We mould plastics and assemble small electronics. We want a drone of our own for schools that teach flying and programming and enter indoor competitions.
Please design a small ducted quadcopter that lifts game pieces on a hook under its belly.

1. Volume: 10,000 a year.
2. Size standing on its feet, hook fitted: at most 240 mm wide, 210 mm long and 65 mm high.
3. Mass ready to fly, without a game piece: under 250 g, the usual limit for light drones.
4. Payload: 30 g. Game pieces have a handle up to 7 mm thick. When the hook touches the floor, the feet must be at least 60 mm above it.
5. If the hook snags at full thrust, it and its mounting must bear 5 N downward.
6. Flight time: 6 minutes a charge, at 7.4 V and 58 W on average.
7. It lands on a flat floor with the hook fitted, without any action by the pilot.
8. Propellers are shrouded all round their tips. A button on the drone stops the motors even if the software has hung.
9. A pupil changes the battery without tools and can't fit it upside down. It charges outside the drone from USB-C.
10. A second USB-C socket at the tail is for programming, with room for a plug body of 12.35 x 6.5 mm. It must not be able to power the motors.
11. A camera and a distance sensor look ahead, and another pair looks down.
12. The hook unit comes off without tools, fits one way round only, and is recognised by the drone, because other units will follow.
13. Clubs replace feet and propellers themselves, with one hand tool at most.
14. Our presses don't fill polycarbonate thinner than 1 mm. Final assembly is by hand.

# The design

**What the rotors must lift**

I budget 239 g, which leaves 11 g under the limit. With a game piece it is 269 g, or 67 g a rotor; I reckon with 68 g. The rotors need about 120 g each at full throttle, for a thrust ratio of 480/269 = 1.8. Full thrust is 4.7 N. Less the drone's own 2.3 N it pulls the hook with 2.4 N, so the 5 N snag load covers a steady pull.

**Main choices**

| Choice | Taken | Rejected | Why it loses |
|---|---|---|---|
| Propeller | 76 mm (3 in) | 89 mm | With the same gaps and rims the drone is 243 x 213 mm, over both limits |
| | | 63.5 mm | Hover power rises by 76/63.5 = 1.2: 37 W at the shafts becomes 44 W, and the total passes 58 W |
| Landing with the hook | Free hook that the floor folds | Long legs | About 70 mm more height: 126 mm against 65 |
| | | Driven hook | Motor, gear and driver have to come out of the 11 g that are left |
| Battery entry | From the tail | From below | The 69 mm pack overlaps the hook unit, which would come off at every change |
| | | Through the top | The pack is 32 mm wide and the roof's ridges are 31 mm apart, so the hatch would take the whole roof |
| Rings | Two welded skins | Solid section | 50 mm² x 270 mm x 1.13 g/cm³ = 15 g each, 60 g for four; I budget 42 g for all rings and feet |

**Four rings round a narrow body**

The throats are 79 mm across, 1.4 mm clear of the blade tips. Rotor centres are 120 mm apart across and 90 mm along. Rings of 97.5 mm then give 217.5 mm of width. At 90 mm the front and rear rings run into each other, so each side is one piece. Inboard they are cut flat against a belly 34 mm wide.

The motors hang under the arms. Thrust therefore presses each motor into its seat and each propeller against its motor, and no screw carries it.

| Per rotor | Lift | Speed | Torque |
|---|---|---|---|
| Hover, empty | 60 g | 17,000 rpm | 5.2 mN m |
| Hover, with game piece | 68 g | 18,000 rpm | 5.8 mN m |
| Motor, rated | | | 6 mN m |
| Motor at its 6 A limit | 120 g | 24,000 rpm | 10.5 mN m |

These are estimates for a 1105 motor of 5,000 rpm/V. At 24,000 rpm it needs 4.8 V of the 7.4 V before losses. Hover takes 4 x 5.2 mN m x 1,780 rad/s = 37 W at the shafts, about 18 W of motor loss and 3 W of electronics: 58 W.

**A hook that lands by itself**

The hook hangs on a plain pin 12.8 mm above the soles and reaches 82.6 mm below it. Its curl lies ahead of the pivot, so on its own it would prop the drone up until the hook had tilted 4 degrees. A paddle 6.5 mm behind the pivot and 1.2 mm lower meets the floor first and tips the hook rearward. The curl takes over at about 6 degrees, and the hook folds on as the drone yields forward. Folded level it reaches 12.4 mm below the pivot, which sets the pivot's height.

The snag load bends the start of the curl by 5 N x 5.6 mm = 28 N mm. The grooved section there has a modulus of 3.8 mm³, so the stress, with the direct pull, is about 8 MPa.

**A dock for later units**

The hook's module goes up into the belly and 2 mm forward on four claws. One pair is at x = ±8 mm and the other at ±12 mm, so it fits one way round. A sprung latch holds it and a finger frees it. Five spring pins meet a small board that identifies the unit. The module also holds a 10 x 3 mm pickup magnet.

**Battery and stop circuit**

Six minutes at 58 W is 5.8 Wh. Two 1 Ah cells hold 7.4 Wh; 0.8 Ah cells would hold 5.9 Wh and leave no reserve. The pack slides in over a tongue of the frame that latches it, and a key stops an inverted pack before the blades touch. Its own board holds the fuse, protection and USB-C charger.

The button pulls down a hardware line that disables all four motor controllers. Held for 1.5 s, it also opens the main switch. The tail's USB socket feeds the logic alone.

**Keeping vibration off the sensors**

The main board floats on four gel grommets of 1.5 N/mm. With 8.5 g that gives √(6,000/0.0085)/2π = 134 Hz, against 283 Hz at 17,000 rpm, and about 0.3 of the vibration passes. A 5 N press of the button would sink the board by 5/6 = 0.8 mm, so two posts catch it after 0.3 mm.

**Pieces**

| Piece | Material | Process and what it asks |
|---|---|---|
| Frame with arms | PA6-GF30 | Moulded; motor seats and lead channels draw from below |
| Canopy | PC-ABS | Moulded; the nose narrows downward, so its inside is a long slide drawn out at the tail |
| Belly | PC-ABS | Moulded; one slide for the USB opening |
| Module housing, lid | PC-ABS | Moulded; windows under the claws let the core form them |
| Battery tray, lid | PC-ABS V0 | Moulded and welded; socket notches open at the seam |
| Nose carrier | ABS | Moulded along the lens axis |
| Bezel, button | PC | Moulded, no wall under 1 mm |
| Guards, ducts, feet, hook | PA6 | Moulded; duct and guard are separate because a closed hollow ring can't leave a mould |
| Propellers, two hands | Polyamide, a clear amorphous grade | Moulded, bore drilled; blades thin from 1.0 to 0.65 mm, too thin for our presses in polycarbonate |
| Five kinds of board | FR4 | Etched, placed, reflowed |
| Heat spreader | aluminium 6063-T6 | Sawn from a finned extrusion |
| Thermal pad; barometer ring and foam | rubber; foam | Die-cut |

Bought: motors, cells, cameras, rangefinders, processor, radio module, switch, thermistor, connectors, grommets with their sleeves, antennas, pin, magnet and screws. Thirty thread-forming 1.6 mm screws in three lengths hold the body, the boards and the module.

**Leads and order of assembly**

Three 0.9 mm leads run from each motor in a channel under its arm, pinched by ribs, to a keyed plug. Flat flex with a fold serves the cameras and links the boards. The belly's rangefinder lead has a loop, so that the belly can be lowered to unplug it.

1. Fit the motors, then the power board from below, and plug in the leads.
2. Fit the nose with its camera and rangefinder, then the main board.
3. Slide the canopy over the nose, swing it down and screw it from below.
4. Fit the belly, the welded rings with their feet, the propellers, the module and the pack.

The canopy comes off by four screws. The motor plugs lie inside the belly, so changing a motor means taking off guards and belly, and for a rear motor the canopy too, which covers its screws. I accept that for short, protected leads.

**Check against the brief**

| Need | Verdict |
|---|---|
| 1 Volume | Not costed; the processes suit 10,000 a year |
| 2 Size | Met: 217.5 x 188 x 56 mm |
| 3 Mass | To be tested: 239 g budgeted, and the parts may come to 244 g |
| 4 Payload | To be tested: hover with 30 g takes 5.8 of 6 mN m |
| 4 Handle, reach | Met: 8.8 mm gap; feet 69.8 mm up |
| 5 Snag | To be tested on the docked module; the hook works out at 8 MPa |
| 6 Flight time | To be tested: 5.8 of 7.4 Wh. With a game piece all the way, about 69 W empties the pack in 6.4 minutes |
| 7 Landing | To be tested on real floors. Friction above 6.5/82.6 = 0.08 holds the paddle where it lands, so the hook folds only if the drone yields forward; the landing program must let it drift |
| 8 Shroud | Missed: the tips are shrouded all round, but a firm grip may press the thin rings into the blades, and the rings are open above and below, where a hand on its way to the button can meet the blades. Both openings of each ring must get a finger grille, the lower one removable with the same hex key as the propeller |
| 8 Stop | To be tested |
| 9 Battery | Met: a finger frees the latch, the key stands 1.5 mm ahead of the blades, and the pack has its own USB-C socket |
| 10 USB | Met: opening 12.8 x 6.9 mm; the isolation is to be tested |
| 11 Sensors | Met: one pair in the nose, one in the belly ahead of the hook |
| 12 Hook unit | Met: a finger latch, and claws at ±8 and ±12 mm that can't be swapped; its recognition is to be tested |
| 13 Repairs | Met: feet snap in; each propeller has two hex screws |
| 14 Our presses | Met: the polycarbonate bezel and button are 1.0 mm at their thinnest |

Weak spots, of which I accept only the last:

- The thin rings may flex into the blades at a squeeze of 16 to 20 N, an estimate to be tested. A pupil's hand grips harder and a struck blade can shatter, so the rings must be stiffened until a firm grip can't close the 1.4 mm gap.
- The blades may hover at 12,000 to 13,500 rpm. The grommets would then pass 0.55 to 0.8 of the vibration, so they are chosen after the first flights. At the same 37 W each rotor would also take 6.5 to 7.4 mN m, over the rated 6. If a bench run shows this, the blades' pitch must come down before release until they hover near 17,000 rpm.
- The feet let go at a firm pull; landings push them home.

I haven't yet drawn the grilles or the stiffer rings in the model that follows, and I won't release it to schools until it has both. Their mass and drag have to be worked out against the 6 g and 0.2 mN m that may be left. Hover already takes all of the 58 W, so whatever power they cost must be saved elsewhere.

design.py (build123d, millimetres) builds the pieces and their assembly, and ends with product, the parts list, where each made piece names the folder of its shop programs. Its other words: bodies: what moves as one, the first standing still; joins: how the copies of a body hold; joints: a tree, each at 0 in the pose drawn; after: joints that move first; holds_by: the pair that keeps a setting, or hand, or load; stops: copies that meet at the end of a range; cables: drawn only; order: each copy with the way it comes from, and how far; show: about six seconds of the product at work; comes_out: pulls right out; limbs: a latch, tab or flap that bends as part of its piece; yearly: how many are made in a year; spec: the ratings, loads, sizes and flows of such a product; turn: leaves its place by turning; drives: what moves each axis; tools: tool points with their payload; balances: it walks, flies, swims or balances. Part 1 of 3:

FILE: design.py
"""Ducted competition quadcopter with its passive hook module. The nose points to -y; heights count from the soles of the feet."""
import functools
import math

from build123d import *


# ---------------------------------------------------------------- layout
HOVER = 69.8  # soles above the floor, with the hook hanging
ROTOR_X, ROTOR_Y = 60, 45
DRAFT, SHUT_DRAFT = 1, 3  # the second for edges past which the mould's halves slide shut
WALL, COVE = 1.2, 0.5
DECK = 34  # underside of the frame
FLOOR = 35.4  # top of the frame's floor
KEEL = 21  # underside of the belly
TAIL = 58.5
SCREW_D, PILOT, CLEAR, BOSS = 1.6, 1.3, 1.9, 3.6  # thread-forming body screws

# ---------------------------------------------------------------- canopy
# y, height of the crown, its half width, x and z of the shoulder ridge, fall of the shoulder
CROWN = [(64, 54.3, 10.5, 15.2, 53.1, 0.8), (30, 55.6, 10.5, 15.3, 54.3, 0.9), (0, 55.2, 10.5, 15.3, 53.7, 0.95), (-28, 53.5, 10.4, 15.4, 52.2, 1),
         (-53, 50.6, 10, 14.9, 49.5, 0.74), (-75, 47.2, 8.8, 12.2, 46.5, 0.76), (-97, 43.3, 6.3, 7.4, 43, 0.5)]
FLANK = [(14.4, 55.4), (20.2, 46.5), (22.6, 39.6), (23.1, 28)]  # x, z of the spine's side: an arc, and two flats of which the first continues it
NOSE_BROW, NOSE_CORNER, NOSE_CHIN, CHINE = (10.6, -93.6, 42.4), (13.6, -88.5, 30), (8.6, -84.5, KEEL), (24.3, -54.5, 42.6)
CHEEK_STEP = [(15.3, 0, 54), (24.1, -22, 43), (24.3, -22, 40.7)]
CHEEK_SIDE = [(24.1, -22, 43), CHINE, (24.4, -54.5, 40.7)]
NOSE_SIDE = [NOSE_BROW, NOSE_CORNER, CHINE]
JAW = [NOSE_CORNER, NOSE_CHIN, (15.4, -61.7, KEEL)]
NOSE_FACE = [(0, -93.8, 43), (10, -93.8, 43), (0, -84.4, KEEL)]
TAIL_FACE = [(0, TAIL, 54.4), (10, TAIL, 54.4), (0, TAIL + 1, 38)]
TAIL_CORNER = [(16.4, 58.7), (21.4, 53.3), (26, 53.3), (26, 62), (16.4, 62)]  # the flanks are cut back to the wings' rear slope
JAW_END = -73.5
CREASES = [(4, [(10.5, 0, 55.2)]), (2, [(15.3, 0, 53.7)]), (6, [(18.6, 30, 51)]), (4, [(22.6, 10, 39.6)])]  # radius, and a spot on each edge
WING_BLEND, WING_EDGE = 2.5, 1.2
GATE_LAND = (22, 25.4, 57.1, 58.9)  # x and y of the flat behind a wing's root on which the gate is cut off
WING_Z = 38  # seam between wing and rear arm
WING_PLAN = [(12, 19.9), (71.7, 37), (69.2, 52.8), (12, 60.3)]  # root front, tip front, tip rear, root rear
WING_TOP = [(24, 28, 46.4), (67.8, 43, 42.5), (66.2, 50.6, 42.6)]
WING_FRONT = [(24, 28, 46.4), (67.8, 43, 42.5), (71.6, 37, 38.9)]
WING_TIP = [(67.8, 43, 42.5), (66.2, 50.6, 42.6), (71.6, 37, 38.9)]
WING_REAR = [(66.2, 50.6, 42.6), (22, 52.8, 46.6), (69.1, 52.7, 38.9)]
HEM = [(66, WING_Z), (20.5, WING_Z), (16.8, DECK + 0.1), (-9.1, DECK + 0.1), (-13, 39.8), (-21, 40.7), (-57.3, 40.7), (JAW_END, 31.3), (JAW_END - 0.2, KEEL), (-100, KEEL)]  # y, z of the lower edge
VENT_W, VENT_PITCH, VENT_Y = 2.5, 5.5, -56.6
VENTS = [(15, 20.2), (14.4, 18.5), (13.7, 16.7)]  # x at both ends of each slot
BEZEL_Y, BEZEL_L, BEZEL_W, BEZEL_Z, BEZEL_TILT = -41.8, 21.5, 8.6, 52, 7
BEZEL_DEPTH, BUTTON_PLAY = 2.3, 0.3  # the button rests on its switch, with this play under the bezel
BUTTON_Y, BUTTON_L, BUTTON_W, BUTTON_PROUD = -39.4, 14, 5.4, 0.9
FLANK_SCREW, WING_SCREW = (18.9, 0), (40, 45.5)  # a driver reaches both from below on the finished drone
CANOPY_PILOT, CUP_Z = 5.2, 36.5  # depth of the pilots, and the height of the wing screw's seat

# ---------------------------------------------------------------- frame
FRAME_HALF, FRAME_WALL = 21.2, 1.5
FRAME_PLAN = [(16.2, -73.3), (22.4, -55), (22.4, -24), (FRAME_HALF, -19), (FRAME_HALF, TAIL + 1)]
ARM_TOP, ARM_UNDER = 40.4, 35.3
PAD_R, PAD_TOP, REAR_PAD_TOP = 8.4, 41.3, 40.3
MOTOR_Z, MOTOR_ROOM = 37.3, 15
MOTOR_PCD, MOTOR_TURN = 9, 20
ARM_PLAN = [(21, -57.2), (ROTOR_X, -52.6), (62.5, -38.6), (21, -22.8)]
PAD_WEB = [(54.5, 50), (54.5, 54.1), (68.7, 52.2), (70.3, 42), (66, 42)]  # joins the rear motor's seat to the arm's walls
ROOT_BLEND = [(20, 20.8), (22.7, 20.8), (23.5, 22.6), (26, 24.2), (20, 23.4)]
TRUSS_WINDOW, TRUSS_ROUNDS = [(50.3, -38.3), (26, -28.8), (38.9, -47.6), (47, -47.5)], (8, 2)  # radii of its two front corners
TRUSS_SLOPE = 3.6  # the rear beam spreads so far toward its foot
ROOT_WINDOW = [(22.4, -35.2), (32.6, -48), (22.4, -51.6)]
ROOT_CORE = (23.4, -31.6)
FRONT_LEADS = [(58, -40), (13.4, -23)]  # channel for the motor leads
REAR_LEADS = [(57, 44), (13.4, 29.5)]
LEAD_D, LEAD_W, LEAD_ROOF = 0.9, 3.4, 37.4
LEAD_GRIP, LEAD_GRIPS = 2.4, (14, 27)  # gap between the ribs that pinch the leads, and their places along a channel
POSTS = [(11.3, -14), (10.5, -60)]  # shared by both boards
TAIL_POST = (11.3, 53)
BELLY_SCREWS = [(19.2, -49), (19.2, 45)]
NOSE_SCREW = (13.4, -71)
SNUBBER, SNUBBER_D, SNUBBER_GAP = (12, -43.5), 2, 0.3  # catches the floating main board when the button is pressed
FLOOR_WINDOWS = [(-63, 15, 15), (-42, 22, 20), (1, 28, 13.4), (28, 16, 20)]  # y, length, width

# ---------------------------------------------------------------- guard
RING_R, THROAT_R, RING_TOP, RING_SEAM, RING_BOTTOM, RING_FOOT_R = 48.75, 39.5, 30.2, 29.1, 19, 42.3
RING_WALL = 1
INLET = [(THROAT_R, 20), (39.8, 23.4), (41.3, 26.9), (44, 29.3), (47.4, RING_TOP + 0.1)]  # r, z of the flare
INLET_BACK = [(THROAT_R + RING_WALL, 20), (40.8, 23.2), (42.2, 26.3), (44.4, 28.3), (46.6, RING_SEAM)]
CUSP_R = 2.5
WELD_R, WELD_DEPTH, WELD_TONGUE, WELD_BITE = 46.7, 1, 0.8, 0.2  # shear joints under the rim and at the throat's foot, and their interference as moulded
BELLY_HALF = 17
FLANGE_PLAN = [(BELLY_HALF, JAW_END), (23.2, -55), (23.2, TAIL + 1)]
BELLY_VENT_Y = 29
GUSSET_Y, GUSSET_X, GUSSET_T = 28.7, 23, 1.2
BLOCK_SCREW, BLOCK_X, BLOCK_Y, BLOCK_Z = (19.6, 13.4), 24.6, 10.6, 25
TAB_SCREW, TAB_W, TAB_KEY = (12.6, ROTOR_Y), 12, (8, 9.3)  # the key, between these x, hooks into the belly and takes the pull of a landing
LEG_TURN, LEG_BLEND, FOOT_H = 45, 3, 15
# z, radius of the inner face, of the outer face, half width
LEG_ROWS = [(0, 40.4, 46.4, 6), (FOOT_H, 40, 47.2, 8.9), (28.9, 40, 47.6, 10.4)]
SOCKET_HALF, SOCKET_R, SOCKET_TOP = 5.2, (41.5, 45.5), 21
TENON_HALF, PRONG_T, PRONG_BARB, PRONG_ROOM = 2.3, 1, 0.55, 1.8
LATTICE_RIB, LATTICE_TOP, LATTICE_BOTTOM, LATTICE_MIDDLE = 1.1, 13.6, 1.3, 0.5

# ---------------------------------------------------------------- propeller
HUB_D, HUB_H, SHAFT_D = 10.8, 5.9, 1.5
HUB_BORE, HUB_MOUTH = 1.55, 1.9  # drilled and countersunk, which takes the sprue away
HUB_SCREW_D, HUB_SCREWS, HUB_SEAT = 2, [(2.5, 0), (-2.5, 0)], 4  # the motor's T-mount: two M2 at 5 centres
# 3 inches across, of about 60 pitch: radius, leading edge, trailing edge, depth of the chord below the hub's top, its angle, thickness; the last rows round the tip
BLADE = [(4, 3.3, -2.9, 3.3, 33, 1), (8, 4.2, -4.4, 3.3, 31, 0.95), (12, 5.3, -6.2, 3.4, 29, 0.85), (16, 6.1, -7, 3.5, 26, 0.8), (20, 6.5, -6.9, 3.6, 24, 0.75), (24, 6.4, -6.5, 3.7, 21.5, 0.7),
         (28, 5.9, -6.1, 3.8, 19.5, 0.7), (32, 5.1, -5.7, 3.9, 17.5, 0.7), (35, 4.2, -5.5, 4.1, 16, 0.65), (36.6, 3.5, -5.3, 4.2, 15, 0.65), (37.5, 2.6, -4.7, 4.2, 14.5, 0.65), (38, 0.9, -2.9, 4.1, 14, 0.65)]
AEROFOIL = [(0.02, 0.6), (0.08, 0.9), (0.3, 1), (0.7, 0.92), (1, 0.6)]  # share of the chord, and of the thickness
CAMBER = 0.045
BLADES = 4

# ---------------------------------------------------------------- hook
PIVOT_Y, PIVOT_Z, PIN_D, PIN_L = 6.5, 12.8, 1.5, 12
HOOK_W, HOOK_TIP_W, HOOK_T, HOOK_TIP_T = 5.2, 4, 3.2, 2.4
HOOK_ROOT_FRONT, HOOK_ROOT_L, HOOK_RANGE = 2.3, 5, (-2, 92)  # the thick root's face is the forward stop
HOOK_DROP, HOOK_R, HOOK_CURL = 74.6, 5.6, 175  # to the centre of the curl, its radius and angle
FIN_T = 1.1
FIN = [(-1.2, -31.5), (-11, -38.3), (-5.2, -52), (-0.8, -71)]  # y, z from the pivot: root, apex, curve, end
FIN_WINDOW = [(-1.2, -34), (-8.4, -39), (-5.2, -45.5), (-1.2, -52)]
STAY = [(1, -46), (5.2, -55), (7.2, -65.2)]
PADDLE_Y, PADDLE_T = 6.5, 1.2
PADDLE = [(0, -64), (7, -64.2), (13, -76.2), (7, -82.4), (0, -82.6)]
PADDLE_POSTS = [-68.5, -76]
# The hook hangs plumb by its weight. The paddle's edge lies 1.2 below the curl and 6.5 behind the pivot: in a landing it meets the floor first and tips the hook rearward.
# The curl takes over at 6 degrees, past its dead point of 4, and the hook folds on; the flying drone yields sideways, so the floor's friction can't prop it.

# ---------------------------------------------------------------- mission module
MODULE_TOP, MODULE_STEP, MODULE_FACE, MODULE_WALL = KEEL - WALL, 15.5, 10, 1.1
MODULE_PLAN = [(2.5, -28), (11, -20.8), (15, -20.8), (16.5, -18), (16.5, 14), (13.5, 14), (10.5, 17.5)]
HUMP = [((15.9, -17.5, 10.5), MODULE_STEP), ((12.3, -10, 8.5), MODULE_FACE)]  # half width, front, rear, at two heights
BAND_Y, RAIL_Y = (-6, -0.5), (-14, 8)
SLOT_HALF, SLOT_FRONT = 2.9, 4.1
LATCH_TAB, LATCH_HALF, LATCH_BOTTOM = 16.3, 4.6, 14.8
LATCH_ROOT, LATCH_WIDE, LATCH_BARB, LATCH_CATCH, LATCH_STROKE = 1.3, 13.3, 17.3, 1, 1.2  # y of its root, shoulders and barb; height of the barb; stroke to its stop
LATCH_T = 1.8  # it lets go at about 3.5 N
GRIP_HALF, GRIP_PROUD, GRIP_Z = 3, 0.9, 17.6  # the ledge on the latch tab
CLAWS, CLAW_W, CLAW_LEAD, DOCK_TRAVEL = [(8, -9.5), (12, 8)], 4, 0.5, 2  # the two pairs differ in x, so that the module docks one way round only
MODULE_SCREW, MODULE_SEAT = (9.6, -2.5), 18.2
MAGNET_Y, MAGNET_D, MAGNET_H = -3.4, 10, 3
CONTACT_Y, CONTACT_PITCH, CONTACTS = -17, 2.54, 5
ID_BOARD, ID_BOARD_Y = (15, 7, 0.8), CONTACT_Y - 1

# ---------------------------------------------------------------- nose and sensors
LENS_Z, LENS_D, LENS_BOSS_Y, LENS_BOSS_D, LENS_BOSS_H, LENS_WALL_Y = 37.6, 4.2, -90.3, 11, 9, -87.6
FUNNEL, LENS_GROOVE_D = [(4.5, KEEL - 1), (6.6, 38.5), (6.6, 48)], 14.4  # x, z of the recess in the nose; its round widening beside the lens
NOSE_SETBACK, SENSOR_WALL_Y, SENSOR_Z = 0.7, -82.4, 26.6
NOSE_COVES = [(15, -76, 42), (15.5, -76, 33), (9, -78, KEEL + 1.5)]  # a spot on each inside corner along the carrier
SENSOR = (2.5, 4.9, 1.56)  # VL53L1X
RANGE_BOARD = (10.4, 7.6, 1)
CAMERA, CAMERA_BODY, BARREL_D, BARREL_L = 8.5, 3.2, 6.5, 2.8
DOWN_CAMERA_Y, DOWN_RANGE_Y = -63, -47
CAMERA_SEAT_Y, NOSE_RANGE_Y, DOWN_RANGE_Z = LENS_BOSS_Y + 1 + BARREL_L, SENSOR_WALL_Y + 0.2 + SENSOR[2], KEEL + 0.4 + SENSOR[2]

# ---------------------------------------------------------------- boards
POWER_Z, POWER_T, POWER_HALF, POWER_Y = 28.3, 1.2, 14.5, (-64, 57.5)
MAIN_Z, MAIN_T, MAIN_PLAN = 40.5, 1, [(11, -72), (16, -62), (16, -9.6), (7.2, -9.6), (7.2, -14.6)]
# The eight gel lips (0.12 MPa) give 6 N/mm under 8.5 g: the board floats at 135 Hz, and gets under a third of the rotors' 283 Hz. Nothing else ties it to the frame.
GROMMET_D, GROMMET_NECK, GROMMET_LIP, GROMMET_SQUEEZE = 5, 3.4, 1.5, 0.2  # each lip as fitted, and how much thicker it is when free
SLEEVE_D, SLEEVE_BORE, SLEEVE_FLANGE_D, SLEEVE_FLANGE = 2.4, 1.7, 4.4, 0.3
PROCESSOR_Y, PROCESSOR, PROCESSOR_H, PAD_T = -59, 10, 1, 0.3
SPREADER, SPREADER_H, SPREADER_T, SPREADER_ROUND, SPREADER_FINS = 14, 3.8, 1, 0.4, (2.1, 4.3, 6.5)  # side, height, wall, corners, x of the fins
LAMP_Y = -49.3
RADIO_AT, RADIO = (0, -23.5), (12, 12, 1.7)
BAROMETER_AT, FOAM, FOAM_T, FOAM_RING_T, FOAM_HOLE = (10.8, -46), 9.6, 2, 1.5, 3.6  # the ring stands round the sensor, and 0.5 above its port
COAX_AT = (12.5, RADIO_AT[1])
FRONT_FLEX_Y, DOWN_FLEX_Y, LINK_Y = -69.6, -50, -40  # flex sockets; the front camera's lies on top of the board
RANGE_SOCKETS = [(3.5, -59), (0, -35)]  # on top of the power board for the nose, under it for the belly
MOTOR_SOCKET_X, MOTOR_SOCKET_Y = 6.2, (-23.6, 30)
ANTENNA_Y, ANTENNA_Z, ANTENNA = -37, 38.1, (18, 4.4, 0.2)  # inside the frame's side walls
FLEX_SOCKET, LINK_SOCKET, SENSOR_SOCKET, MOTOR_SOCKET, MOTOR_PLUG = (10.5, 4, 1.2), (11.5, 4, 1.2), (8, 4.3, 2.9), (9, 6, 2), (6.6, 5, 1.4)
PLUG_GRIP = 0.04  # the motor plug is so much wider than its socket's mouth
SWITCH_H, SWITCH_TRAVEL = 4.3, 0.25
USB = (8.94, 3.26, 7.35)  # USB-C receptacle

# ---------------------------------------------------------------- battery
BATTERY_HALF, BATTERY_FRONT, BATTERY_REAR, BATTERY_SEAM, BATTERY_TOP, BATTERY_WALL = 16, -8, 61, 44, 52.2, 1
BATTERY_RAIL_X, GUIDE_TOP, BATTERY_PLAY = 8, 39.6, 0.3
WELD_STEP = 0.8
PACK_LEAD, PACK_LEAD_L, PACK_EAVE, PACK_BROW = 1.2, 3.6, 49, 49.8  # lead-in at the nose's sides and chin; heights at which the roof's slopes begin
EAR_X, EAR_L = (8, 13.5), 5  # finger grips on both sides of the latch
CELL, CELL_Y, CELL_TAPE = (28, 56, 6.5), 31.5, 0.1  # a tape lies under each cell, and 1.6 of room above them lets them swell by 12%
BULKHEAD_Y = 2.2  # it keeps the cells off the board's pins
THERMISTOR, THERMISTOR_Y, NTC_LAND_X, NTC_LAND_Z = (0.6, 4, 2), 18, -12.4, 44.3  # on the upper cell's side, far from the charger
PACK_BOARD, PACK_BOARD_Y = (29, 14, 1), -0.5
PACK_USB_X, PACK_LAMP, PACK_LAMP_D = 11.2, (5.5, PACK_BOARD_Y - 0.6), 1.5
CELL_TAB_X, CELL_TAB_W, CELL_TAB_T, CELL_TAB_Z, CELL_TAB_LAP = 7, 2.4, 0.2, 0.7, 2.8
PLUG = (13, 5, 5.5)  # blade connector: width, height, depth
HEADER_RIBS, HEADER_L, HEADER_HELD = 16, 3.8, 38.6  # width and depth over the header's guide ribs, and the height to which the frame holds them
BLADES_X, KEY_X = (-4.5, -1.5, 1.5, 4.5), 5.7  # the key stops a pack that is upside down before the blades touch
TONGUE_HALF, TONGUE_T, TONGUE_ROOT, TONGUE_BARB, TONGUE_STROKE = 5, 1.8, 40, 1, 1.4  # it lets go at about 4 N

# ---------------------------------------------------------------- motor: 1105 outrunner
BELL_D, MOTOR_H, BASE_T, CAP_TOP = 14.2, 12, 2.4, -10
STATOR_D, STATOR_TOP, STACK, TEETH, POLES = 11, -3.8, 5, 9, 12
TUBE_D, BEARING_D, BEARING_H, BEARINGS_Z = 5, 4, 2, (-2.6, -9.6)
YOKE_T, MAGNET_T = 0.45, 0.95

BASE = (Align.CENTER, Align.CENTER, Align.MIN)


def both(spots):
    """Each spot and its mirror image in x."""
    return [(side * x, *rest) for x, *rest in spots for side in (1, -1)]


def whole(half):
    """The closed outline of which half is the +x side."""
    return [*half, *[(-x, y) for x, y in reversed(half) if x]]


def rectangle(w, l):
    return whole([(w / 2, -l / 2), (w / 2, l / 2)])


def outline(points, plane=Plane.XY):
    """A face through the points, looking along the plane's normal."""
    turn = sum(a[0] * b[1] - a[1] * b[0] for a, b in zip(points, [*points[1:], points[0]]))
    return plane * Face(Wire.make_polygon(points if turn > 0 else points[::-1]))


def across(y):
    """The plane square to the drone's length at y; its axes are x and z."""
    return Plane.XZ.offset(-y)


def level(z):
    return Plane.XY.offset(z)


def inset(points, by):
    """An open line of points, moved to its right by a wall."""
    ways = [(Vector(*b) - Vector(*a)).normalized() for a, b in zip(points, points[1:])]
    normals = [Vector(w.Y, -w.X) for w in ways]
    moved = [Vector(*p) + (m + n) * (by / (1 + m.dot(n))) for p, m, n in zip(points, [normals[0], *normals], [*normals, normals[-1]])]
    return [(p.X, p.Y) for p in moved]


def shrunk(points, by):
    """A closed outline, moved inward by a wall."""
    turn = sum(a[0] * b[1] - a[1] * b[0] for a, b in zip(points, [*points[1:], points[0]]))
    return inset([points[-1], *points, points[0]], -by if turn > 0 else by)[1:-1]


def facet(points, inside, by=0.0):
    """The plane through three points, facing away from a point inside and sunk toward it by a wall."""
    a, b, c = map(Vector, points)
    normal = (b - a).cross(c - a).normalized()
    normal *= math.copysign(1, normal.dot(a - Vector(inside)))
    return Plane(a - normal * by, z_dir=normal)


def trim(facets, by=0.0, inside=(0, -50, 35), sides=(1, -1)):
    """Cuts the part in hand back to these facets."""
    for points in facets:
        for side in sides:
            split(bisect_by=facet([(side * x, y, z) for x, y, z in points], inside, by), keep=Keep.BOTTOM)


def stack(rows, mode=Mode.ADD, plane=Plane.XY):
    """A solid with flat sides through rows of (outline, height)."""
    rings = [[plane.from_local_coords((*at, z)) for at in points] for points, z in rows]
    sides = [[a[k - 1], a[k], b[k], b[k - 1]] for a, b in zip(rings, rings[1:]) for k in range(len(a))]
    add(Solid(Shell([Face(Wire.make_polygon(corners)) for corners in (rings[0], *sides, rings[-1])])).fix(), mode=mode)


def prism(points, z0, z1, draft=DRAFT, mode=Mode.ADD):
    """An outline at z0, drawn to z1 with draft."""
    if isinstance(points, list):
        return stack([(points, z0), (shrunk(points, abs(z1 - z0) * math.tan(math.radians(draft))), z1)], mode)
    for face in (level(z0) * points).faces():
        add(Solid.extrude_taper(face if z1 > z0 else -face, (0, 0, z1 - z0), draft) if draft else Solid.extrude(face, (0, 0, z1 - z0)), mode=mode)


def pad(x0, x1, y0, y1, z0, z1, draft=DRAFT, mode=Mode.ADD, sides=(1,)):
    """A rectangle at z0, drawn to z1 with draft."""
    for side in sides:
        prism([(side * x0, y0), (side * x1, y0), (side * x1, y1), (side * x0, y1)], z0, z1, draft, mode)


def post(spots, d, z0, z1, draft=DRAFT, mode=Mode.ADD):
    """Round posts or cores of diameter d at z1, growing with draft toward their root at z0."""
    high = abs(z1 - z0)
    feet = [Plane((x, y, z0), z_dir=(0, 0, z1 - z0)) for x, y, *_ in spots]
    add([Solid.make_cone(d / 2 + high * math.tan(math.radians(draft)), d / 2, high, foot) if draft else Solid.make_cylinder(d / 2, high, foot) for foot in feet], mode=mode)


def cove(part):
    """Rounds the edges of the lowest face of the part in hand: the inside corners of the room that it will cut."""
    fillet(part.faces().sort_by(Axis.Z)[0].edges(), COVE)


def roots(part, z, way=1):
    """Rounds the roots of all that stands on the level z in the part in hand (or hangs from it, with way -1), against a plate that is then taken off."""
    pad(-100, 100, -100, 100, z, z - way * 3, 0)
    fillet([e for e in part.edges().filter_by_position(Axis.Z, z - 0.001, z + 0.001) if e.length < 100], COVE)
    split(bisect_by=level(z), keep=Keep.TOP if way > 0 else Keep.BOTTOM)


def lathe(points):
    """An outline of r, z revolved about z."""
    return Solid.revolve(outline(points, Plane.XZ), 360, Axis.Z)


def bore(spots, d, z0, z1):
    post(spots, d, z0, z1, 0, Mode.SUBTRACT)


def pilot(spots, z0, z1, draft=0.0):
    """Pilot holes for the body screws, with a lead-in at z0. A drafted one has its size in the middle of the screw's grip."""
    r, way, slope = PILOT / 2, math.copysign(1, z1 - z0), math.tan(math.radians(draft))
    pin = lathe([(0, z0), (r + 0.2, z0), (r + 2 * slope, z0 + 0.3 * way), (r - (abs(z1 - z0) - 2.3) * slope, z1), (0, z1)])
    add([Pos(x, y) * pin for x, y, *_ in spots], mode=Mode.SUBTRACT)


def strip(a, b, width):
    """The corners of a band from a to b."""
    return [*inset([a, b], width / 2), *inset([b, a], width / 2)]


def motor_screws(x, y):
    turn = -math.copysign(MOTOR_TURN, x)
    return [(x + MOTOR_PCD / 2 * math.cos(math.radians(turn + a)), y + MOTOR_PCD / 2 * math.sin(math.radians(turn + a))) for a in range(0, 360, 90)]


# ================================================================ canopy
@functools.cache
def fuselage(by):
    """Spine, cheeks and nose as one solid, sunk by a wall."""
    with BuildPart() as crown:
        sections = []
        for y, top, half, x, z, fall in CROWN:
            side = inset([(0, top), (half, top), (x, z), (27, z - fall * (27 - x))], by)[1:]
            sections.append(outline(whole([*side, (side[-1][0], 5)]), across(y)))
        loft(sections)
    with BuildPart() as spine:
        high, (low, knee, skirt) = inset(FLANK, by)[0], inset(FLANK[1:], by)
        with BuildSketch(across(CROWN[0][0] - 1)):
            with BuildLine():
                TangentArc(low, high, tangent=Vector(*low) - Vector(*knee))
                Polyline(low, knee, skirt, (0, skirt[1]), (0, 60), (high[0], 60), high)
            make_face()
            mirror(about=Plane.YZ)
        extrude(amount=95)
    with BuildPart() as hull:
        pad(-26, 26, -96, 6, 10, 60, 0)
        trim([CHEEK_STEP, CHEEK_SIDE, NOSE_SIDE, JAW], by)
        add(spine.part)
        add(crown.part, mode=Mode.INTERSECT)
    return hull.part


@functools.cache
def wing(by):
    with BuildPart() as p:
        pad(12, 80, 10, 70, 30, 50, 0)
        edges = [[(*a, WING_Z), (*b, WING_Z), (*inset([a, b], -0.15)[0], WING_Z + 5)] for a, b in zip(WING_PLAN, WING_PLAN[1:])]
        trim([WING_TOP, WING_FRONT, WING_TIP, WING_REAR, *edges], by, (40, 43, 39), (1,))
        if by in (0, WALL):
            fillet([e for e in p.edges() if e.length > 30 and (e @ 0.5).Z > DECK + 2], COVE if by else WING_EDGE)
    return p.part


@functools.cache
def skin(by):
    """The canopy's body with its wings, sunk by a wall."""
    with BuildPart() as p:
        add(fuselage(by))
        for radius, spots in [] if by else CREASES:
            fillet([p.edges().sort_by_distance(spot)[0] for spot in both(spots)], radius)
        for one in (wing(by), wing(by).mirror(Plane.YZ)):
            add(one)
            if not by:
                root = p.edges().filter_by(lambda e: 19 < abs((e @ 0.5).X) < FLANK[-1][0] + 0.4 and (e @ 0.5).Z > 30.1)
                fillet([e for e in root if all(one.shell().distance_to(e @ t) < 0.001 for t in (0.3, 0.7))], WING_BLEND)
    return p.part


def bezel_plane(below=0.0):
    """The nose slope at the bezel."""
    return Plane((0, BEZEL_Y, BEZEL_Z), (1, 0, 0), (0, -math.sin(math.radians(BEZEL_TILT)), math.cos(math.radians(BEZEL_TILT)))).offset(-below)


def oblong(y, length, width):
    with BuildSketch() as s:
        with Locations((0, y)):
            SlotOverall(length, width, rotation=90)
    return s.sketch


def tail_corners():
    with BuildPart() as p:
        prism(TAIL_CORNER, WING_Z - 1, 60, -SHUT_DRAFT)
        split(bisect_by=facet(WING_REAR, (40, 43, 39), -0.1), keep=Keep.TOP)
        mirror(about=Plane.YZ)
    return p.part


@functools.cache
def make_canopy():
    seats, rail = ((FLANK_SCREW, GUIDE_TOP), (WING_SCREW, WING_Z)), BATTERY_TOP + BATTERY_PLAY
    with BuildPart() as bosses:
        pad(BATTERY_RAIL_X - 0.45, BATTERY_RAIL_X + 0.45, BATTERY_FRONT + 6, TAIL - 1, 56, rail, 0.5, sides=(1, -1))  # ramped rails hold the battery down
        split(bisect_by=Plane(origin=(0, TAIL - 6, rail), z_dir=(0, -1, 4)), keep=Keep.TOP)
        for spot, z in seats:
            post(both([spot]), BOSS, 52, z, 0.5)
            post(both([spot]), PILOT - 0.2, z, 52, 0.5, Mode.SUBTRACT)  # cored up to the wall
        add(skin(WALL / 2), mode=Mode.INTERSECT)
    with BuildPart() as p:
        add(skin(0))
        trim([NOSE_FACE, TAIL_FACE], sides=(1,))
        extrude(outline([*HEM, (-100, 0), (66, 0)], Plane.YZ), amount=80, both=True, mode=Mode.SUBTRACT)
        add(skin(WALL), mode=Mode.SUBTRACT)
        add(tail_corners(), mode=Mode.SUBTRACT)
        add(bosses.part)
        pad(*GATE_LAND, WING_Z, WING_Z + 1, 0.5, sides=(1, -1))
        for spot, z in seats:
            pilot(both([spot]), z, z + CANOPY_PILOT, 0.5)
        with BuildSketch(level(DECK + 6)):
            for side in (1, -1):
                for k, (inner, outer) in enumerate(VENTS):
                    with Locations((side * (inner + outer) / 2, VENT_Y - k * VENT_PITCH)):
                        SlotCenterToCenter(outer - inner, VENT_W)
        extrude(amount=15, mode=Mode.SUBTRACT)
        prism(oblong(BEZEL_Y, BEZEL_L + 0.2, BEZEL_W + 0.2), 45, 58, 0, Mode.SUBTRACT)
    return p.part


# ================================================================ guard
RINGS = [(0, ROTOR_Y), (0, -ROTOR_Y)]
INBOARD = BELLY_HALF - ROTOR_X
FLAT = Plane(origin=(INBOARD - 0.15, 0, KEEL), z_dir=(1, 0, -math.tan(math.radians(SHUT_DRAFT))))  # where the rings lie on the belly
FLAT_BACK = INBOARD + RING_WALL + 0.2  # the inside of that wall, at the seam


def turned(curve, above=0, below=0):
    """The solid of revolution inside a curve of r, z, run on straight above and below it."""
    (r0, z0), (r1, z1) = curve[0], curve[-1]
    with BuildPart() as p:
        with BuildSketch(Plane.XZ):
            with BuildLine():
                Spline(*curve)
                Polyline(*dict.fromkeys([(r1, z1), (r1, z1 + above), (0, z1 + above), (0, z0 - below), (r0, z0 - below), (r0, z0)]))
            make_face()
        revolve(axis=Axis.Z)
    return p.part


def on_rings(shape):
    return [Pos(*at) * Rot(0, 0, 200) * shape for at in RINGS]


@functools.cache
def make_duct():
    """The two flared inlets of one side; the origin lies between their centres. The tongue and the throat's foot shear into the guard as they are welded."""
    low, bite = RING_SEAM - WELD_DEPTH, WELD_R + WELD_BITE
    foot, step = INLET_BACK[0][1], INLET_BACK[0][0] + WELD_BITE
    with BuildPart() as tongue:
        add(on_rings(lathe([(0, low), (WELD_R - 0.1, low), (bite, low + 0.3), (bite, RING_SEAM), (0, RING_SEAM)])))
        bore(RINGS, 2 * (WELD_R - WELD_TONGUE), low, RING_SEAM)
        split(bisect_by=Plane.YZ.offset(FLAT_BACK + 0.1), keep=Keep.TOP)
    with BuildPart() as p:
        with BuildSketch(level(RING_SEAM)) as rim:
            with Locations(*RINGS):
                Circle(RING_R)
            fillet(rim.vertices().filter_by_position(Axis.Y, -1, 1), CUSP_R)
        extrude(amount=RING_TOP - RING_SEAM)
        fillet(p.edges().group_by(Axis.Z)[-1], 0.7)
        add([*on_rings(turned(INLET_BACK)), tongue.part])
        add(on_rings(lathe([(0, foot), (step - 0.3, foot), (step, foot + 0.3), (step, foot + 4), (0, foot + 4)])))
        add(on_rings(turned(INLET, 5, 5)), mode=Mode.SUBTRACT)
        add(gussets())
        split(bisect_by=FLAT, keep=Keep.TOP)
    return p.part


def gussets():
    """Ribs from the flare up to the belly's flange."""
    with BuildPart() as p:
        for y in (GUSSET_Y, -GUSSET_Y):
            pad(INBOARD - 1, GUSSET_X - ROTOR_X + 0.1, y - GUSSET_T / 2 - 0.1, y + GUSSET_T / 2 + 0.1, 22, DECK - WALL, 0.5)
        add(on_rings(turned([((a + c) / 2, (b + d) / 2) for (a, b), (c, d) in zip(INLET, INLET_BACK)], 5)), mode=Mode.INTERSECT)
    return p.part


def leg_section(z, by=0.0):
    """A leg's outline at height z, with x radial."""
    low, high = LEG_ROWS[:2] if z <= FOOT_H else LEG_ROWS[1:]
    _, inner, outer, half = (a + (b - a) * (z - low[0]) / (high[0] - low[0]) for a, b in zip(low, high))
    nose, corner, flank, heel = inset([(outer, 0), (outer - half / 14, half - 1.5), (outer - half / 14 - 1.5, half - 0.3), (inner, half)][::-1], by)[::-1]
    with BuildSketch(level(z)) as s:
        with BuildLine():
            ThreePointArc((corner[0], -corner[1]), (outer - by, 0), corner)
            Polyline(corner, flank, (inner + by, heel[1]), (inner + by, -heel[1]), (flank[0], -flank[1]), (corner[0], -corner[1]))
        make_face()
    return s.sketch


LEGS = [Pos(0, side * ROTOR_Y) * Rot(0, 0, side * LEG_TURN) for side in (1, -1)]


@functools.cache
def make_guard():
    """The outer skin of two rings, with legs, screw blocks and tabs."""
    top_r, floor, lip = RING_R - 0.3, RING_BOTTOM + RING_WALL, RING_BOTTOM + RING_WALL + WELD_DEPTH
    cone = lambda z: RING_FOOT_R + (top_r - RING_FOOT_R) * (z - RING_BOTTOM) / (RING_SEAM - RING_BOTTOM)
    spread, ledge = RING_WALL * 1.15, RING_SEAM - WELD_DEPTH
    blocks, tabs = [[(x - ROTOR_X, side * y) for side in (1, -1)] for x, y in (BLOCK_SCREW, TAB_SCREW)]
    with BuildPart() as hollow:
        add(on_rings(lathe([(0, lip), (cone(lip) - spread, lip), (WELD_R, ledge), (WELD_R, 32), (0, 32)])))
        split(bisect_by=Plane(origin=(FLAT_BACK, 0, RING_SEAM), z_dir=(1, 0, math.tan(math.radians(0.5)))), keep=Keep.TOP)
    with BuildPart() as leg:
        loft([leg_section(FOOT_H), leg_section(LEG_ROWS[2][0])], ruled=True)
    with BuildPart() as ring:
        add(Rot(0, 0, 180) * lathe([(0, RING_BOTTOM), (RING_FOOT_R, RING_BOTTOM), (top_r, RING_SEAM), (0, RING_SEAM)]))
        add(leg.part)
        fillet([e for e in ring.edges() if e.position_at(0.5).X > THROAT_R and min((e @ 0).Z, (e @ 1).Z) > FOOT_H + 1 and leg.part.shell().distance_to(e @ 0.3) < 0.001], LEG_BLEND)
    with BuildPart() as leg_core:
        loft([leg_section(FOOT_H + WALL, RING_WALL), leg_section(LEG_ROWS[2][0] + 1.5, RING_WALL)], ruled=True)
        split(bisect_by=Plane.YZ.offset(SOCKET_R[0]), keep=Keep.TOP)
        pad(30, 60, -SOCKET_HALF - 1.1, SOCKET_HALF + 1.1, FOOT_H, SOCKET_TOP, mode=Mode.SUBTRACT)
        for across_leg in ((-SOCKET_HALF, PRONG_ROOM - SOCKET_HALF), (-TENON_HALF - 0.1, TENON_HALF + 0.1), (SOCKET_HALF - PRONG_ROOM, SOCKET_HALF)):  # holes for prongs and tenon
            pad(*SOCKET_R, *across_leg, FOOT_H - 1, SOCKET_TOP + 0.5, -0.5)
    with BuildPart() as p:
        add([at * ring.part for at in LEGS])
        for x, y in blocks:
            pad(INBOARD - 1, BLOCK_X - ROTOR_X, *sorted((math.copysign(BLOCK_Y, y), math.copysign(2 * abs(y) - BLOCK_Y + 3, y))), RING_SEAM, BLOCK_Z)
        split(bisect_by=FLAT, keep=Keep.TOP)
        for _, y in tabs:
            pad(TAB_KEY[0] - ROTOR_X, INBOARD + 1.5, y - TAB_W / 2, y + TAB_W / 2, KEEL, RING_BOTTOM)
            pad(TAB_KEY[0] - ROTOR_X, TAB_KEY[1] - ROTOR_X, y - TAB_W / 2, y + TAB_W / 2, KEEL, KEEL + WALL)
        add(hollow.part, mode=Mode.SUBTRACT)
        add([at * leg_core.part for at in LEGS], mode=Mode.SUBTRACT)
        add([flare.split(level(lip)) for flare in on_rings(turned([(r + 0.1, z) for r, z in INLET_BACK], 5))], mode=Mode.SUBTRACT)
        bore(RINGS, 2 * (THROAT_R + RING_WALL), floor, lip + 0.1)
        bore(RINGS, 2 * THROAT_R, 10, 40)
        bore(blocks + tabs, CLEAR, 10, 40)
        post(blocks, BOSS - 0.2, BLOCK_Z - 3, RING_SEAM - 1.6, 0.5, Mode.SUBTRACT)
        post([(x, y + math.copysign(BOSS, y)) for x, y in blocks], 1.6, BLOCK_Z - 3, RING_SEAM - RING_WALL, mode=Mode.SUBTRACT)  # cores
    return p.part


FOOT_SHOULDER = Plane((sum(SOCKET_R) / 2, 0, FOOT_H), z_dir=(-math.tan(math.radians(SHUT_DRAFT)), 0, 1))  # the inner half of a foot's top falls away


@functools.cache
def make_foot():
    """A foot as it stands on its ring: x is radial from the rotor's axis."""
    half = lambda z: LEG_ROWS[0][3] + (LEG_ROWS[1][3] - LEG_ROWS[0][3]) * z / FOOT_H
    inner, outer = SOCKET_R[0] + 0.1, SOCKET_R[1] - 0.1
    with BuildPart() as cells:
        rib = LATTICE_RIB / 2
        columns = [(lambda z: -LATTICE_MIDDLE * half(z) + rib, lambda z: LATTICE_MIDDLE * half(z) - rib, 4),
                   (lambda z: LATTICE_MIDDLE * half(z) + rib, lambda z: half(z) - 1.2, 3), (lambda z: 1.2 - half(z), lambda z: -LATTICE_MIDDLE * half(z) - rib, 3)]
        for left, right, rows in columns:
            pitch = (LATTICE_TOP - LATTICE_BOTTOM + LATTICE_RIB) / rows
            for k in range(rows):
                z0, z1 = LATTICE_BOTTOM + k * pitch, LATTICE_BOTTOM + (k + 1) * pitch - LATTICE_RIB
                ends = [outline([(left(z0) + e, z0 + e), (right(z0) - e, z0 + e), (right(z1) - e, z1 - e), (left(z1) + e, z1 - e)], Plane.YZ.offset(x)) for x, e in ((39.5, 0), (47, 0.13))]
                loft(ends, ruled=True)
        loft([Pos(-1, 0) * leg_section(0, 0.01), Pos(-1, 0) * leg_section(FOOT_H, 0.01)], ruled=True, mode=Mode.INTERSECT)
    with BuildPart() as p:
        loft([leg_section(0), leg_section(FOOT_H)], ruled=True)
        split(bisect_by=Plane(origin=(LEG_ROWS[0][1], 0, 0.02), z_dir=(-0.02, 0, 1)), keep=Keep.TOP)
        fillet(p.faces().sort_by(Axis.Z)[0].edges().filter_by(lambda e: abs(e.center().Y) > 2), 0.8)
        split(bisect_by=FOOT_SHOULDER, keep=Keep.BOTTOM)
        add(cells.part, mode=Mode.SUBTRACT)
        root, ramp, base = SOCKET_HALF - 0.05, SOCKET_TOP - 0.15, FOOT_H - 0.5
        crest, tip = (root + PRONG_BARB, ramp + PRONG_BARB), SOCKET_TOP + 2
        for side in (1, -1):  # snap prongs; their 45 degree backs draw the foot up tight and let go at a firm pull
            prong = [(root, base), (root, ramp), crest, (crest[0], crest[1] + 0.3), (root - 0.2, tip), (root - PRONG_T + 0.15, tip), (root - PRONG_T, base)]
            extrude(outline([(side * y, z) for y, z in prong], Plane.YZ.offset(inner)), amount=outer - inner)
        middle, flange, web = (inner + outer) / 2, TENON_HALF - LATTICE_RIB, LATTICE_RIB / 2  # an I-shaped tenon takes the side loads
        tenon = [(outer, -TENON_HALF), (outer, -flange), (middle + web, 0.05 - flange), (middle + web, flange - 0.05), (outer, flange), (outer, TENON_HALF)]
        with BuildPart() as beam:
            prism([*tenon, *[(2 * middle - x, -y) for x, y in tenon]], base, SOCKET_TOP, 0)
            chamfer(beam.faces().sort_by(Axis.Z)[-1].edges().filter_by(lambda e: abs(e.center().Y) > TENON_HALF - 0.01), 0.4)
        add(beam.part)
    return p.part


# ================================================================ propeller
def camber_line(row, share, above=0.0):
    """y and z on a blade section's mean line, a share of the chord behind its nose, or so far above it."""
    _, lead, trail, depth, angle, _ = row
    slope, y = math.tan(math.radians(angle)), lead + (trail - lead) * share
    return y, -depth + slope * y + 4 * CAMBER * (lead - trail) * share * (1 - share) + above * math.hypot(1, slope)


@functools.cache
def make_propeller_a():
    """Four blades that turn anticlockwise from above. The hub's top is z = 0."""
    with BuildPart() as blade:
        sections = []
        for row in BLADE:
            back, face = ([camber_line(row, share, side * row[-1] * full / 2) for share, full in AEROFOIL] for side in (1, -1))
            runs = [math.sqrt(share) for share, _ in AEROFOIL]  # the nose is round where the curve runs by the root of the chord
            curve = Edge.make_spline([*back[::-1], camber_line(row, 0), *face], parameters=[*(-t for t in runs[::-1]), 0, *runs])
            nose = curve.param_at_point(camber_line(row, 0))  # back and face meet on the parting line
            sections.append(Plane.YZ.offset(row[0]) * Face(Wire([curve.trim(0, nose), curve.trim(nose, 1), Edge.make_line(face[-1], back[-1])])))
        loft(sections)
    with BuildPart() as p:
        add(lathe([(0, 0), (HUB_D / 2 - 0.3, 0), (HUB_D / 2 - 0.05, -0.25), (HUB_D / 2, -HUB_H / 2), (HUB_D / 2 - 0.05, 0.25 - HUB_H), (HUB_D / 2 - 0.2, -HUB_H), (0, -HUB_H)]))
        add([Rot(0, 0, k * 360 / BLADES) * blade.part for k in range(BLADES)])
        # recess for the screw heads, cores and holes
        with BuildSketch(level(-HUB_H)):
            SlotCenterToCenter(2 * HUB_SCREWS[0][0], 4.05)
        extrude(amount=HUB_H - HUB_SEAT, taper=DRAFT, mode=Mode.SUBTRACT)
        post([(0, 3.1), (0, -3.1)], 2.2, 0, -2.7, mode=Mode.SUBTRACT)
        bore(HUB_SCREWS, HUB_SCREW_D + 0.15, 1, -HUB_H)
        bore([(0, 0)], HUB_BORE, 1, -HUB_H)  # centres on the motor's 1.5 shaft
        post([(0, 0)], HUB_BORE, 0, (HUB_BORE - HUB_MOUTH) / 2, 45, Mode.SUBTRACT)
    return p.part


@functools.cache
def make_propeller_b():
    with BuildPart() as p:
        mirror(make_propeller_a(), about=Plane.XZ)
    return p.part

# ================================================================ hook
@functools.cache
def make_hook():
    """Shank, curl, fin and paddle; the origin lies on the pivot."""
    centre = Vector(-HOOK_R, -HOOK_DROP)
    curl = lambda r, angle: centre + Vector(r, 0).rotate(Axis.Z, -angle)

    def profile(less, top, end):
        with BuildSketch(Plane.YZ) as s:
            with BuildLine():
                for side in (1, -1):
                    r = HOOK_R + side * (HOOK_TIP_T / 2 - less)
                    Line((side * (HOOK_T / 2 - less), top), curl(r, 0))
                    ThreePointArc(curl(r, 0), curl(r, end / 2), curl(r, end))
                Line(*(curl(HOOK_R + side * (HOOK_TIP_T / 2 - less), end) for side in (1, -1)))
                Line((HOOK_T / 2 - less, top), (less - HOOK_T / 2, top))
            make_face()
        return s.sketch

    bottom = -HOOK_DROP - HOOK_R - HOOK_TIP_T
    with BuildPart() as groove:
        extrude(Pos(FIN_T / 2, 0, 0) * profile(0.7, -5, HOOK_CURL - 8), amount=HOOK_W, dir=(1, 0, 0))
    with BuildPart() as p:
        extrude(profile(0, 0, HOOK_CURL), amount=HOOK_W / 2, both=True)
        extrude(outline([(0, 0), (-HOOK_ROOT_FRONT, 0), (-HOOK_ROOT_FRONT, -HOOK_ROOT_L), (0, -3 * HOOK_ROOT_L)], Plane.YZ), amount=HOOK_W / 2, both=True)
        extrude(outline(whole([(HOOK_W / 2 + 0.1, 1), (HOOK_TIP_W / 2, bottom)]), Plane.XZ), amount=20, both=True, mode=Mode.INTERSECT)
        Cylinder(HOOK_T / 2 + 0.6, HOOK_W + 0.2, rotation=(0, 90, 0))
        add([groove.part, groove.part.mirror(Plane.YZ)], mode=Mode.SUBTRACT)
        with BuildSketch(Plane.YZ):
            for shape, mode in ((FIN, Mode.ADD), (FIN_WINDOW, Mode.SUBTRACT)):
                with BuildLine():
                    Polyline(shape[3], shape[0], shape[1])
                    ThreePointArc(*shape[1:])
                make_face(mode=mode)
            with BuildLine():
                ThreePointArc(*STAY)
                ThreePointArc(*inset(STAY, 2))
                Line(STAY[0], inset(STAY, 2)[0])
                Line(STAY[-1], inset(STAY, 2)[-1])
            make_face()
        extrude(amount=FIN_T / 2, both=True)
        with BuildSketch(across(PADDLE_Y + 1)) as paddle:
            add(outline(whole(PADDLE)))
            fillet([v for v in paddle.vertices() if abs(v.X) > 1], 2)
        plate = extrude(amount=3, mode=Mode.PRIVATE)
        add(plate & Solid.extrude(outline(whole([(0, PADDLE_Y - PADDLE_T / 2 - 0.1), (14, PADDLE_Y - PADDLE_T / 2 + 0.1), (14, PADDLE_Y + PADDLE_T / 2 - 0.1), (0, PADDLE_Y + PADDLE_T / 2 + 0.1)])), (0, 0, -100)))
        for z in PADDLE_POSTS:
            with Locations((0, (PADDLE_Y + 0.8) / 2, z)):
                Box(FIN_T, PADDLE_Y - 0.8, 3.2)
                Box(3.2, PADDLE_Y - 0.8, FIN_T)
        Cylinder(PIN_D / 2 + 0.1, 10, rotation=(0, 90, 0), mode=Mode.SUBTRACT)
    return p.part


# ================================================================ frame
FRONT_MOTORS, REAR_MOTORS = both([(ROTOR_X, -ROTOR_Y)]), both([(ROTOR_X, ROTOR_Y)])
HEADER_FRONT = BATTERY_FRONT - PLUG[2] + BATTERY_PLAY


def motor_seat(x, y, top):
    """Cuts the motor's recess, the room for its shaft end and four countersunk holes."""
    post([(x, y)], MOTOR_ROOM, DECK - 1, MOTOR_Z, mode=Mode.SUBTRACT)
    post([(x, y)], MOTOR_ROOM, DECK, DECK + 0.15, 45, Mode.SUBTRACT)
    post([(x, y)], 4, MOTOR_Z - 1, top - 1.6, mode=Mode.SUBTRACT)
    bore(motor_screws(x, y), 2.2, DECK, top + 1)
    post(motor_screws(x, y), 2.2, top + 0.1, top - 1.15, 45, Mode.SUBTRACT)


def lead_channel(a, b):
    """The outline of a channel from a to b, with pairs of ribs that pinch the three leads."""
    start, way = Vector(*a), (Vector(*b) - Vector(*a)).normalized()
    ribs = [(along + u, half) for along in LEAD_GRIPS for u, half in ((-1, LEAD_W / 2), (-0.5, LEAD_GRIP / 2 + 0.05), (0.5, LEAD_GRIP / 2 + 0.05), (1, LEAD_W / 2))]
    edge = [(0, LEAD_W / 2), *ribs, (math.dist(a, b), LEAD_W / 2)]
    return [tuple(start + way * u + Vector(-way.Y, way.X) * v)[:2] for u, v in (*edge, *[(u, -v) for u, v in reversed(edge)])]


def truss_window():
    (x0, y0), (x1, y1) = TRUSS_WINDOW[:2]
    with BuildPart() as p:
        with BuildSketch(mode=Mode.PRIVATE) as plan:
            add(outline(TRUSS_WINDOW))
            for corner, radius in zip(TRUSS_WINDOW[2:], TRUSS_ROUNDS):
                fillet(plan.vertices().sort_by_distance((*corner, 0))[0], radius)
        prism(plan.sketch, ARM_TOP + 0.01, DECK - 1)
        trim([[(x0, y0, ARM_TOP), (x1, y1, ARM_TOP), (x1, y1 - TRUSS_SLOPE, ARM_UNDER)]], inside=(40, -47, ARM_TOP), sides=(1,))
        prism(section(p.part, level(ARM_UNDER + 0.5), mode=Mode.PRIVATE).moved(Pos(0, 0, -ARM_UNDER - 0.5)), ARM_UNDER + 0.5, DECK - 1, 0)
    return p.part


def front_arm():
    x, y = ROTOR_X, -ROTOR_Y
    with BuildPart() as p:
        stack([(ARM_PLAN, DECK), (ARM_PLAN, FLOOR), (shrunk(ARM_PLAN, 0.08), ARM_TOP - 0.4), (shrunk(ARM_PLAN, 0.5), ARM_TOP)])
        extrude(outline([(37, DECK), (38.5, ARM_UNDER), (70, ARM_UNDER), (70, DECK)], Plane.XZ), amount=70, mode=Mode.SUBTRACT)
        add(Pos(x, y) * lathe([(0, DECK), (PAD_R, DECK), (PAD_R - 0.1, PAD_TOP - 1.7), (PAD_R - 1.1, PAD_TOP), (0, PAD_TOP)]))
        add(truss_window(), mode=Mode.SUBTRACT)
        prism(ROOT_WINDOW, ARM_TOP + 0.01, DECK - 1, mode=Mode.SUBTRACT)
        prism(strip((24.5, -54.2), (50, -50.7), 2.4), DECK - 1, ARM_TOP - 1.6, mode=Mode.SUBTRACT)  # cored from below
        prism(strip((25.5, -34.4), (36.5, -48.3), 1.6), DECK - 1, ARM_TOP - 1.6, mode=Mode.SUBTRACT)
        post([(x - PAD_R - 1.5, y - 1.8)], 2.2, DECK - 1, ARM_TOP - 1.6, mode=Mode.SUBTRACT)
        post([ROOT_CORE], 2.4, DECK - 1, ARM_TOP - 1.6, mode=Mode.SUBTRACT)
        motor_seat(x, y, PAD_TOP)
    return p.part


def rear_arm():
    x, y = ROTOR_X, ROTOR_Y
    with BuildPart() as inside:
        prism(strip(*REAR_LEADS, LEAD_W + 2 * WALL), FLOOR - 0.5, LEAD_ROOF + WALL)
        prism(strip((19, y + 0.5), (x - 7, y + 0.5), 1.1), FLOOR - 0.5, WING_Z - 0.4, 0.5)
        roots(inside, FLOOR)
        post([(x, y)], 2 * PAD_R + 0.2, FLOOR - 0.5, REAR_PAD_TOP)
        add(wing(WALL + 0.15), mode=Mode.INTERSECT)
    with BuildPart() as pocket:
        prism(shrunk(WING_PLAN, WALL), WING_Z + 0.01, FLOOR)
        cove(pocket)
    with BuildPart() as p:
        stack([(WING_PLAN, DECK), (WING_PLAN, FLOOR), (shrunk(WING_PLAN, 0.05), WING_Z)])
        stack([(ROOT_BLEND, DECK), (ROOT_BLEND, FLOOR), (shrunk(ROOT_BLEND, 0.05), WING_Z)])
        add(pocket.part, mode=Mode.SUBTRACT)
        add(inside.part)
        prism(PAD_WEB, FLOOR - 0.5, WING_Z)
        split(bisect_by=Plane.YZ.offset(FRAME_HALF - FRAME_WALL / 2), keep=Keep.TOP)
        motor_seat(x, y, REAR_PAD_TOP)
    return p.part


def header_socket():
    """The room for the battery header's guide ribs, with a lead-in from below. Its walls take the force of plugging off the solder joints."""
    ribs = [(x, HEADER_FRONT + y) for x, y in whole([(HEADER_RIBS / 2, 0), (HEADER_RIBS / 2, HEADER_L)])]
    stack([(shrunk(ribs, -play), z) for play, z in ((0.6, DECK - 0.1), (0.1, DECK + 0.5), (0.04, GUIDE_TOP))])


@functools.cache
def make_frame():
    power_top, post_top = POWER_Z + POWER_T, MAIN_Z - GROMMET_LIP
    blocks, guide = [BLOCK_SCREW, (BLOCK_SCREW[0], -BLOCK_SCREW[1])], BATTERY_HALF + BATTERY_PLAY - 0.15
    with BuildPart() as room:
        prism(shrunk(whole([(15, -80), *FRAME_PLAN[1:-1], (FRAME_HALF, 70)]), FRAME_WALL), ARM_TOP + 0.1, FLOOR)
        cove(room)
    with BuildPart() as walls:
        prism(whole(FRAME_PLAN), FLOOR, ARM_TOP)
        add(room.part, mode=Mode.SUBTRACT)
        pad(-30, 30, FRAME_PLAN[2][1] + 2, 70, ARM_TOP + 1, GUIDE_TOP, mode=Mode.SUBTRACT)
        pad(-30, 30, -80, NOSE_SCREW[1] + 2.6, ARM_TOP + 1, FLOOR - 1, mode=Mode.SUBTRACT)
    with BuildPart() as standing:  # flared battery guide and the main board's posts
        face = [(guide, BATTERY_FRONT - 1.3), (guide, TAIL - PACK_LEAD_L), (guide + 1, TAIL)]
        prism([*face, *inset(face, 1.25)[::-1]], FLOOR, GUIDE_TOP)
        post(POSTS, BOSS + 0.4, FLOOR, post_top)
        post([WING_SCREW], BOSS + 2, FLOOR - 0.1, WING_Z)
        roots(standing, FLOOR)
    with BuildPart() as hanging:  # posts of the power board, and those on which the guards bear through the belly's flange
        post([*POSTS, TAIL_POST], BOSS + 0.2, DECK, power_top)
        post(blocks, BOSS, DECK, RING_SEAM, 0.5)
        roots(hanging, DECK, -1)
        split(bisect_by=Plane.YZ.offset(FRAME_HALF), keep=Keep.BOTTOM)
    with BuildPart() as fittings:  # battery stop, the header's socket, bosses and snubber
        pad(PLUG[0] / 2 + 0.2, FRAME_HALF - 1, BATTERY_FRONT - 1.3, BATTERY_FRONT, FLOOR, GUIDE_TOP - 0.6)
        pad(-HEADER_RIBS / 2 - 1.4, HEADER_RIBS / 2 + 1.4, HEADER_FRONT - 1.4, BATTERY_FRONT - 0.5, FLOOR, HEADER_HELD)
        pad(-PLUG[0] / 2 - 0.2, PLUG[0] / 2 + 0.2, HEADER_FRONT + 1, BATTERY_FRONT + 1, FLOOR, GUIDE_TOP, -DRAFT, Mode.SUBTRACT)
        for (x, y), top in (*((spot, GUIDE_TOP - 0.2) for spot in (*BELLY_SCREWS, *blocks)), (FLANK_SCREW, GUIDE_TOP)):
            pad(max(x - BOSS / 2 - 0.9, guide + 0.3), FRAME_HALF - 0.5 + (y < -30), y - BOSS / 2, y + BOSS / 2, FLOOR, top)
        post([SNUBBER], SNUBBER_D, FLOOR, MAIN_Z - SNUBBER_GAP)
    with BuildPart() as holes:  # screw holes and lead channels
        header_socket()
        post([WING_SCREW], BOSS - 0.2, DECK - 1, CUP_Z)
        post([FLANK_SCREW, WING_SCREW, NOSE_SCREW], CLEAR, DECK - 1, ARM_TOP, 0)
        for line in (FRONT_LEADS, REAR_LEADS):
            prism(lead_channel(*line), DECK - 1, LEAD_ROOF)
    with BuildPart() as half:
        prism(whole(FRAME_PLAN), DECK, FLOOR, 0)
        add(walls.part)
        barb = BATTERY_REAR + BATTERY_PLAY  # battery latch
        tongue = [(TONGUE_ROOT - 3, DECK), (TONGUE_ROOT - 1, FLOOR - TONGUE_T), (barb + 4, FLOOR - TONGUE_T), (barb + 4, FLOOR), (barb + 0.6, FLOOR + TONGUE_BARB), (barb, FLOOR + TONGUE_BARB), (barb, FLOOR), (TONGUE_ROOT - 3, FLOOR)]
        extrude(outline(tongue, Plane.YZ), amount=TONGUE_HALF, both=True)
        with BuildSketch(level(DECK - 1)):  # windows
            for y, length, width in FLOOR_WINDOWS:
                with Locations((0, y)):
                    RectangleRounded(width, length, 2)
            with Locations((TONGUE_HALF + 0.7, TONGUE_ROOT + 15)):
                SlotOverall(30, 1.4, rotation=90)
        extrude(amount=FLOOR - DECK + 1, mode=Mode.SUBTRACT)
        split(bisect_by=Plane.YZ, keep=Keep.TOP)
        add([standing.part, hanging.part, fittings.part, front_arm(), rear_arm()])
        add(holes.part, mode=Mode.SUBTRACT)
        pilot([*POSTS, TAIL_POST], power_top, post_top)
        pilot(POSTS, post_top, DECK)
        pilot(BELLY_SCREWS, DECK, GUIDE_TOP)
        pilot(blocks, RING_SEAM, GUIDE_TOP)
        mirror(about=Plane.YZ)
    return half.part
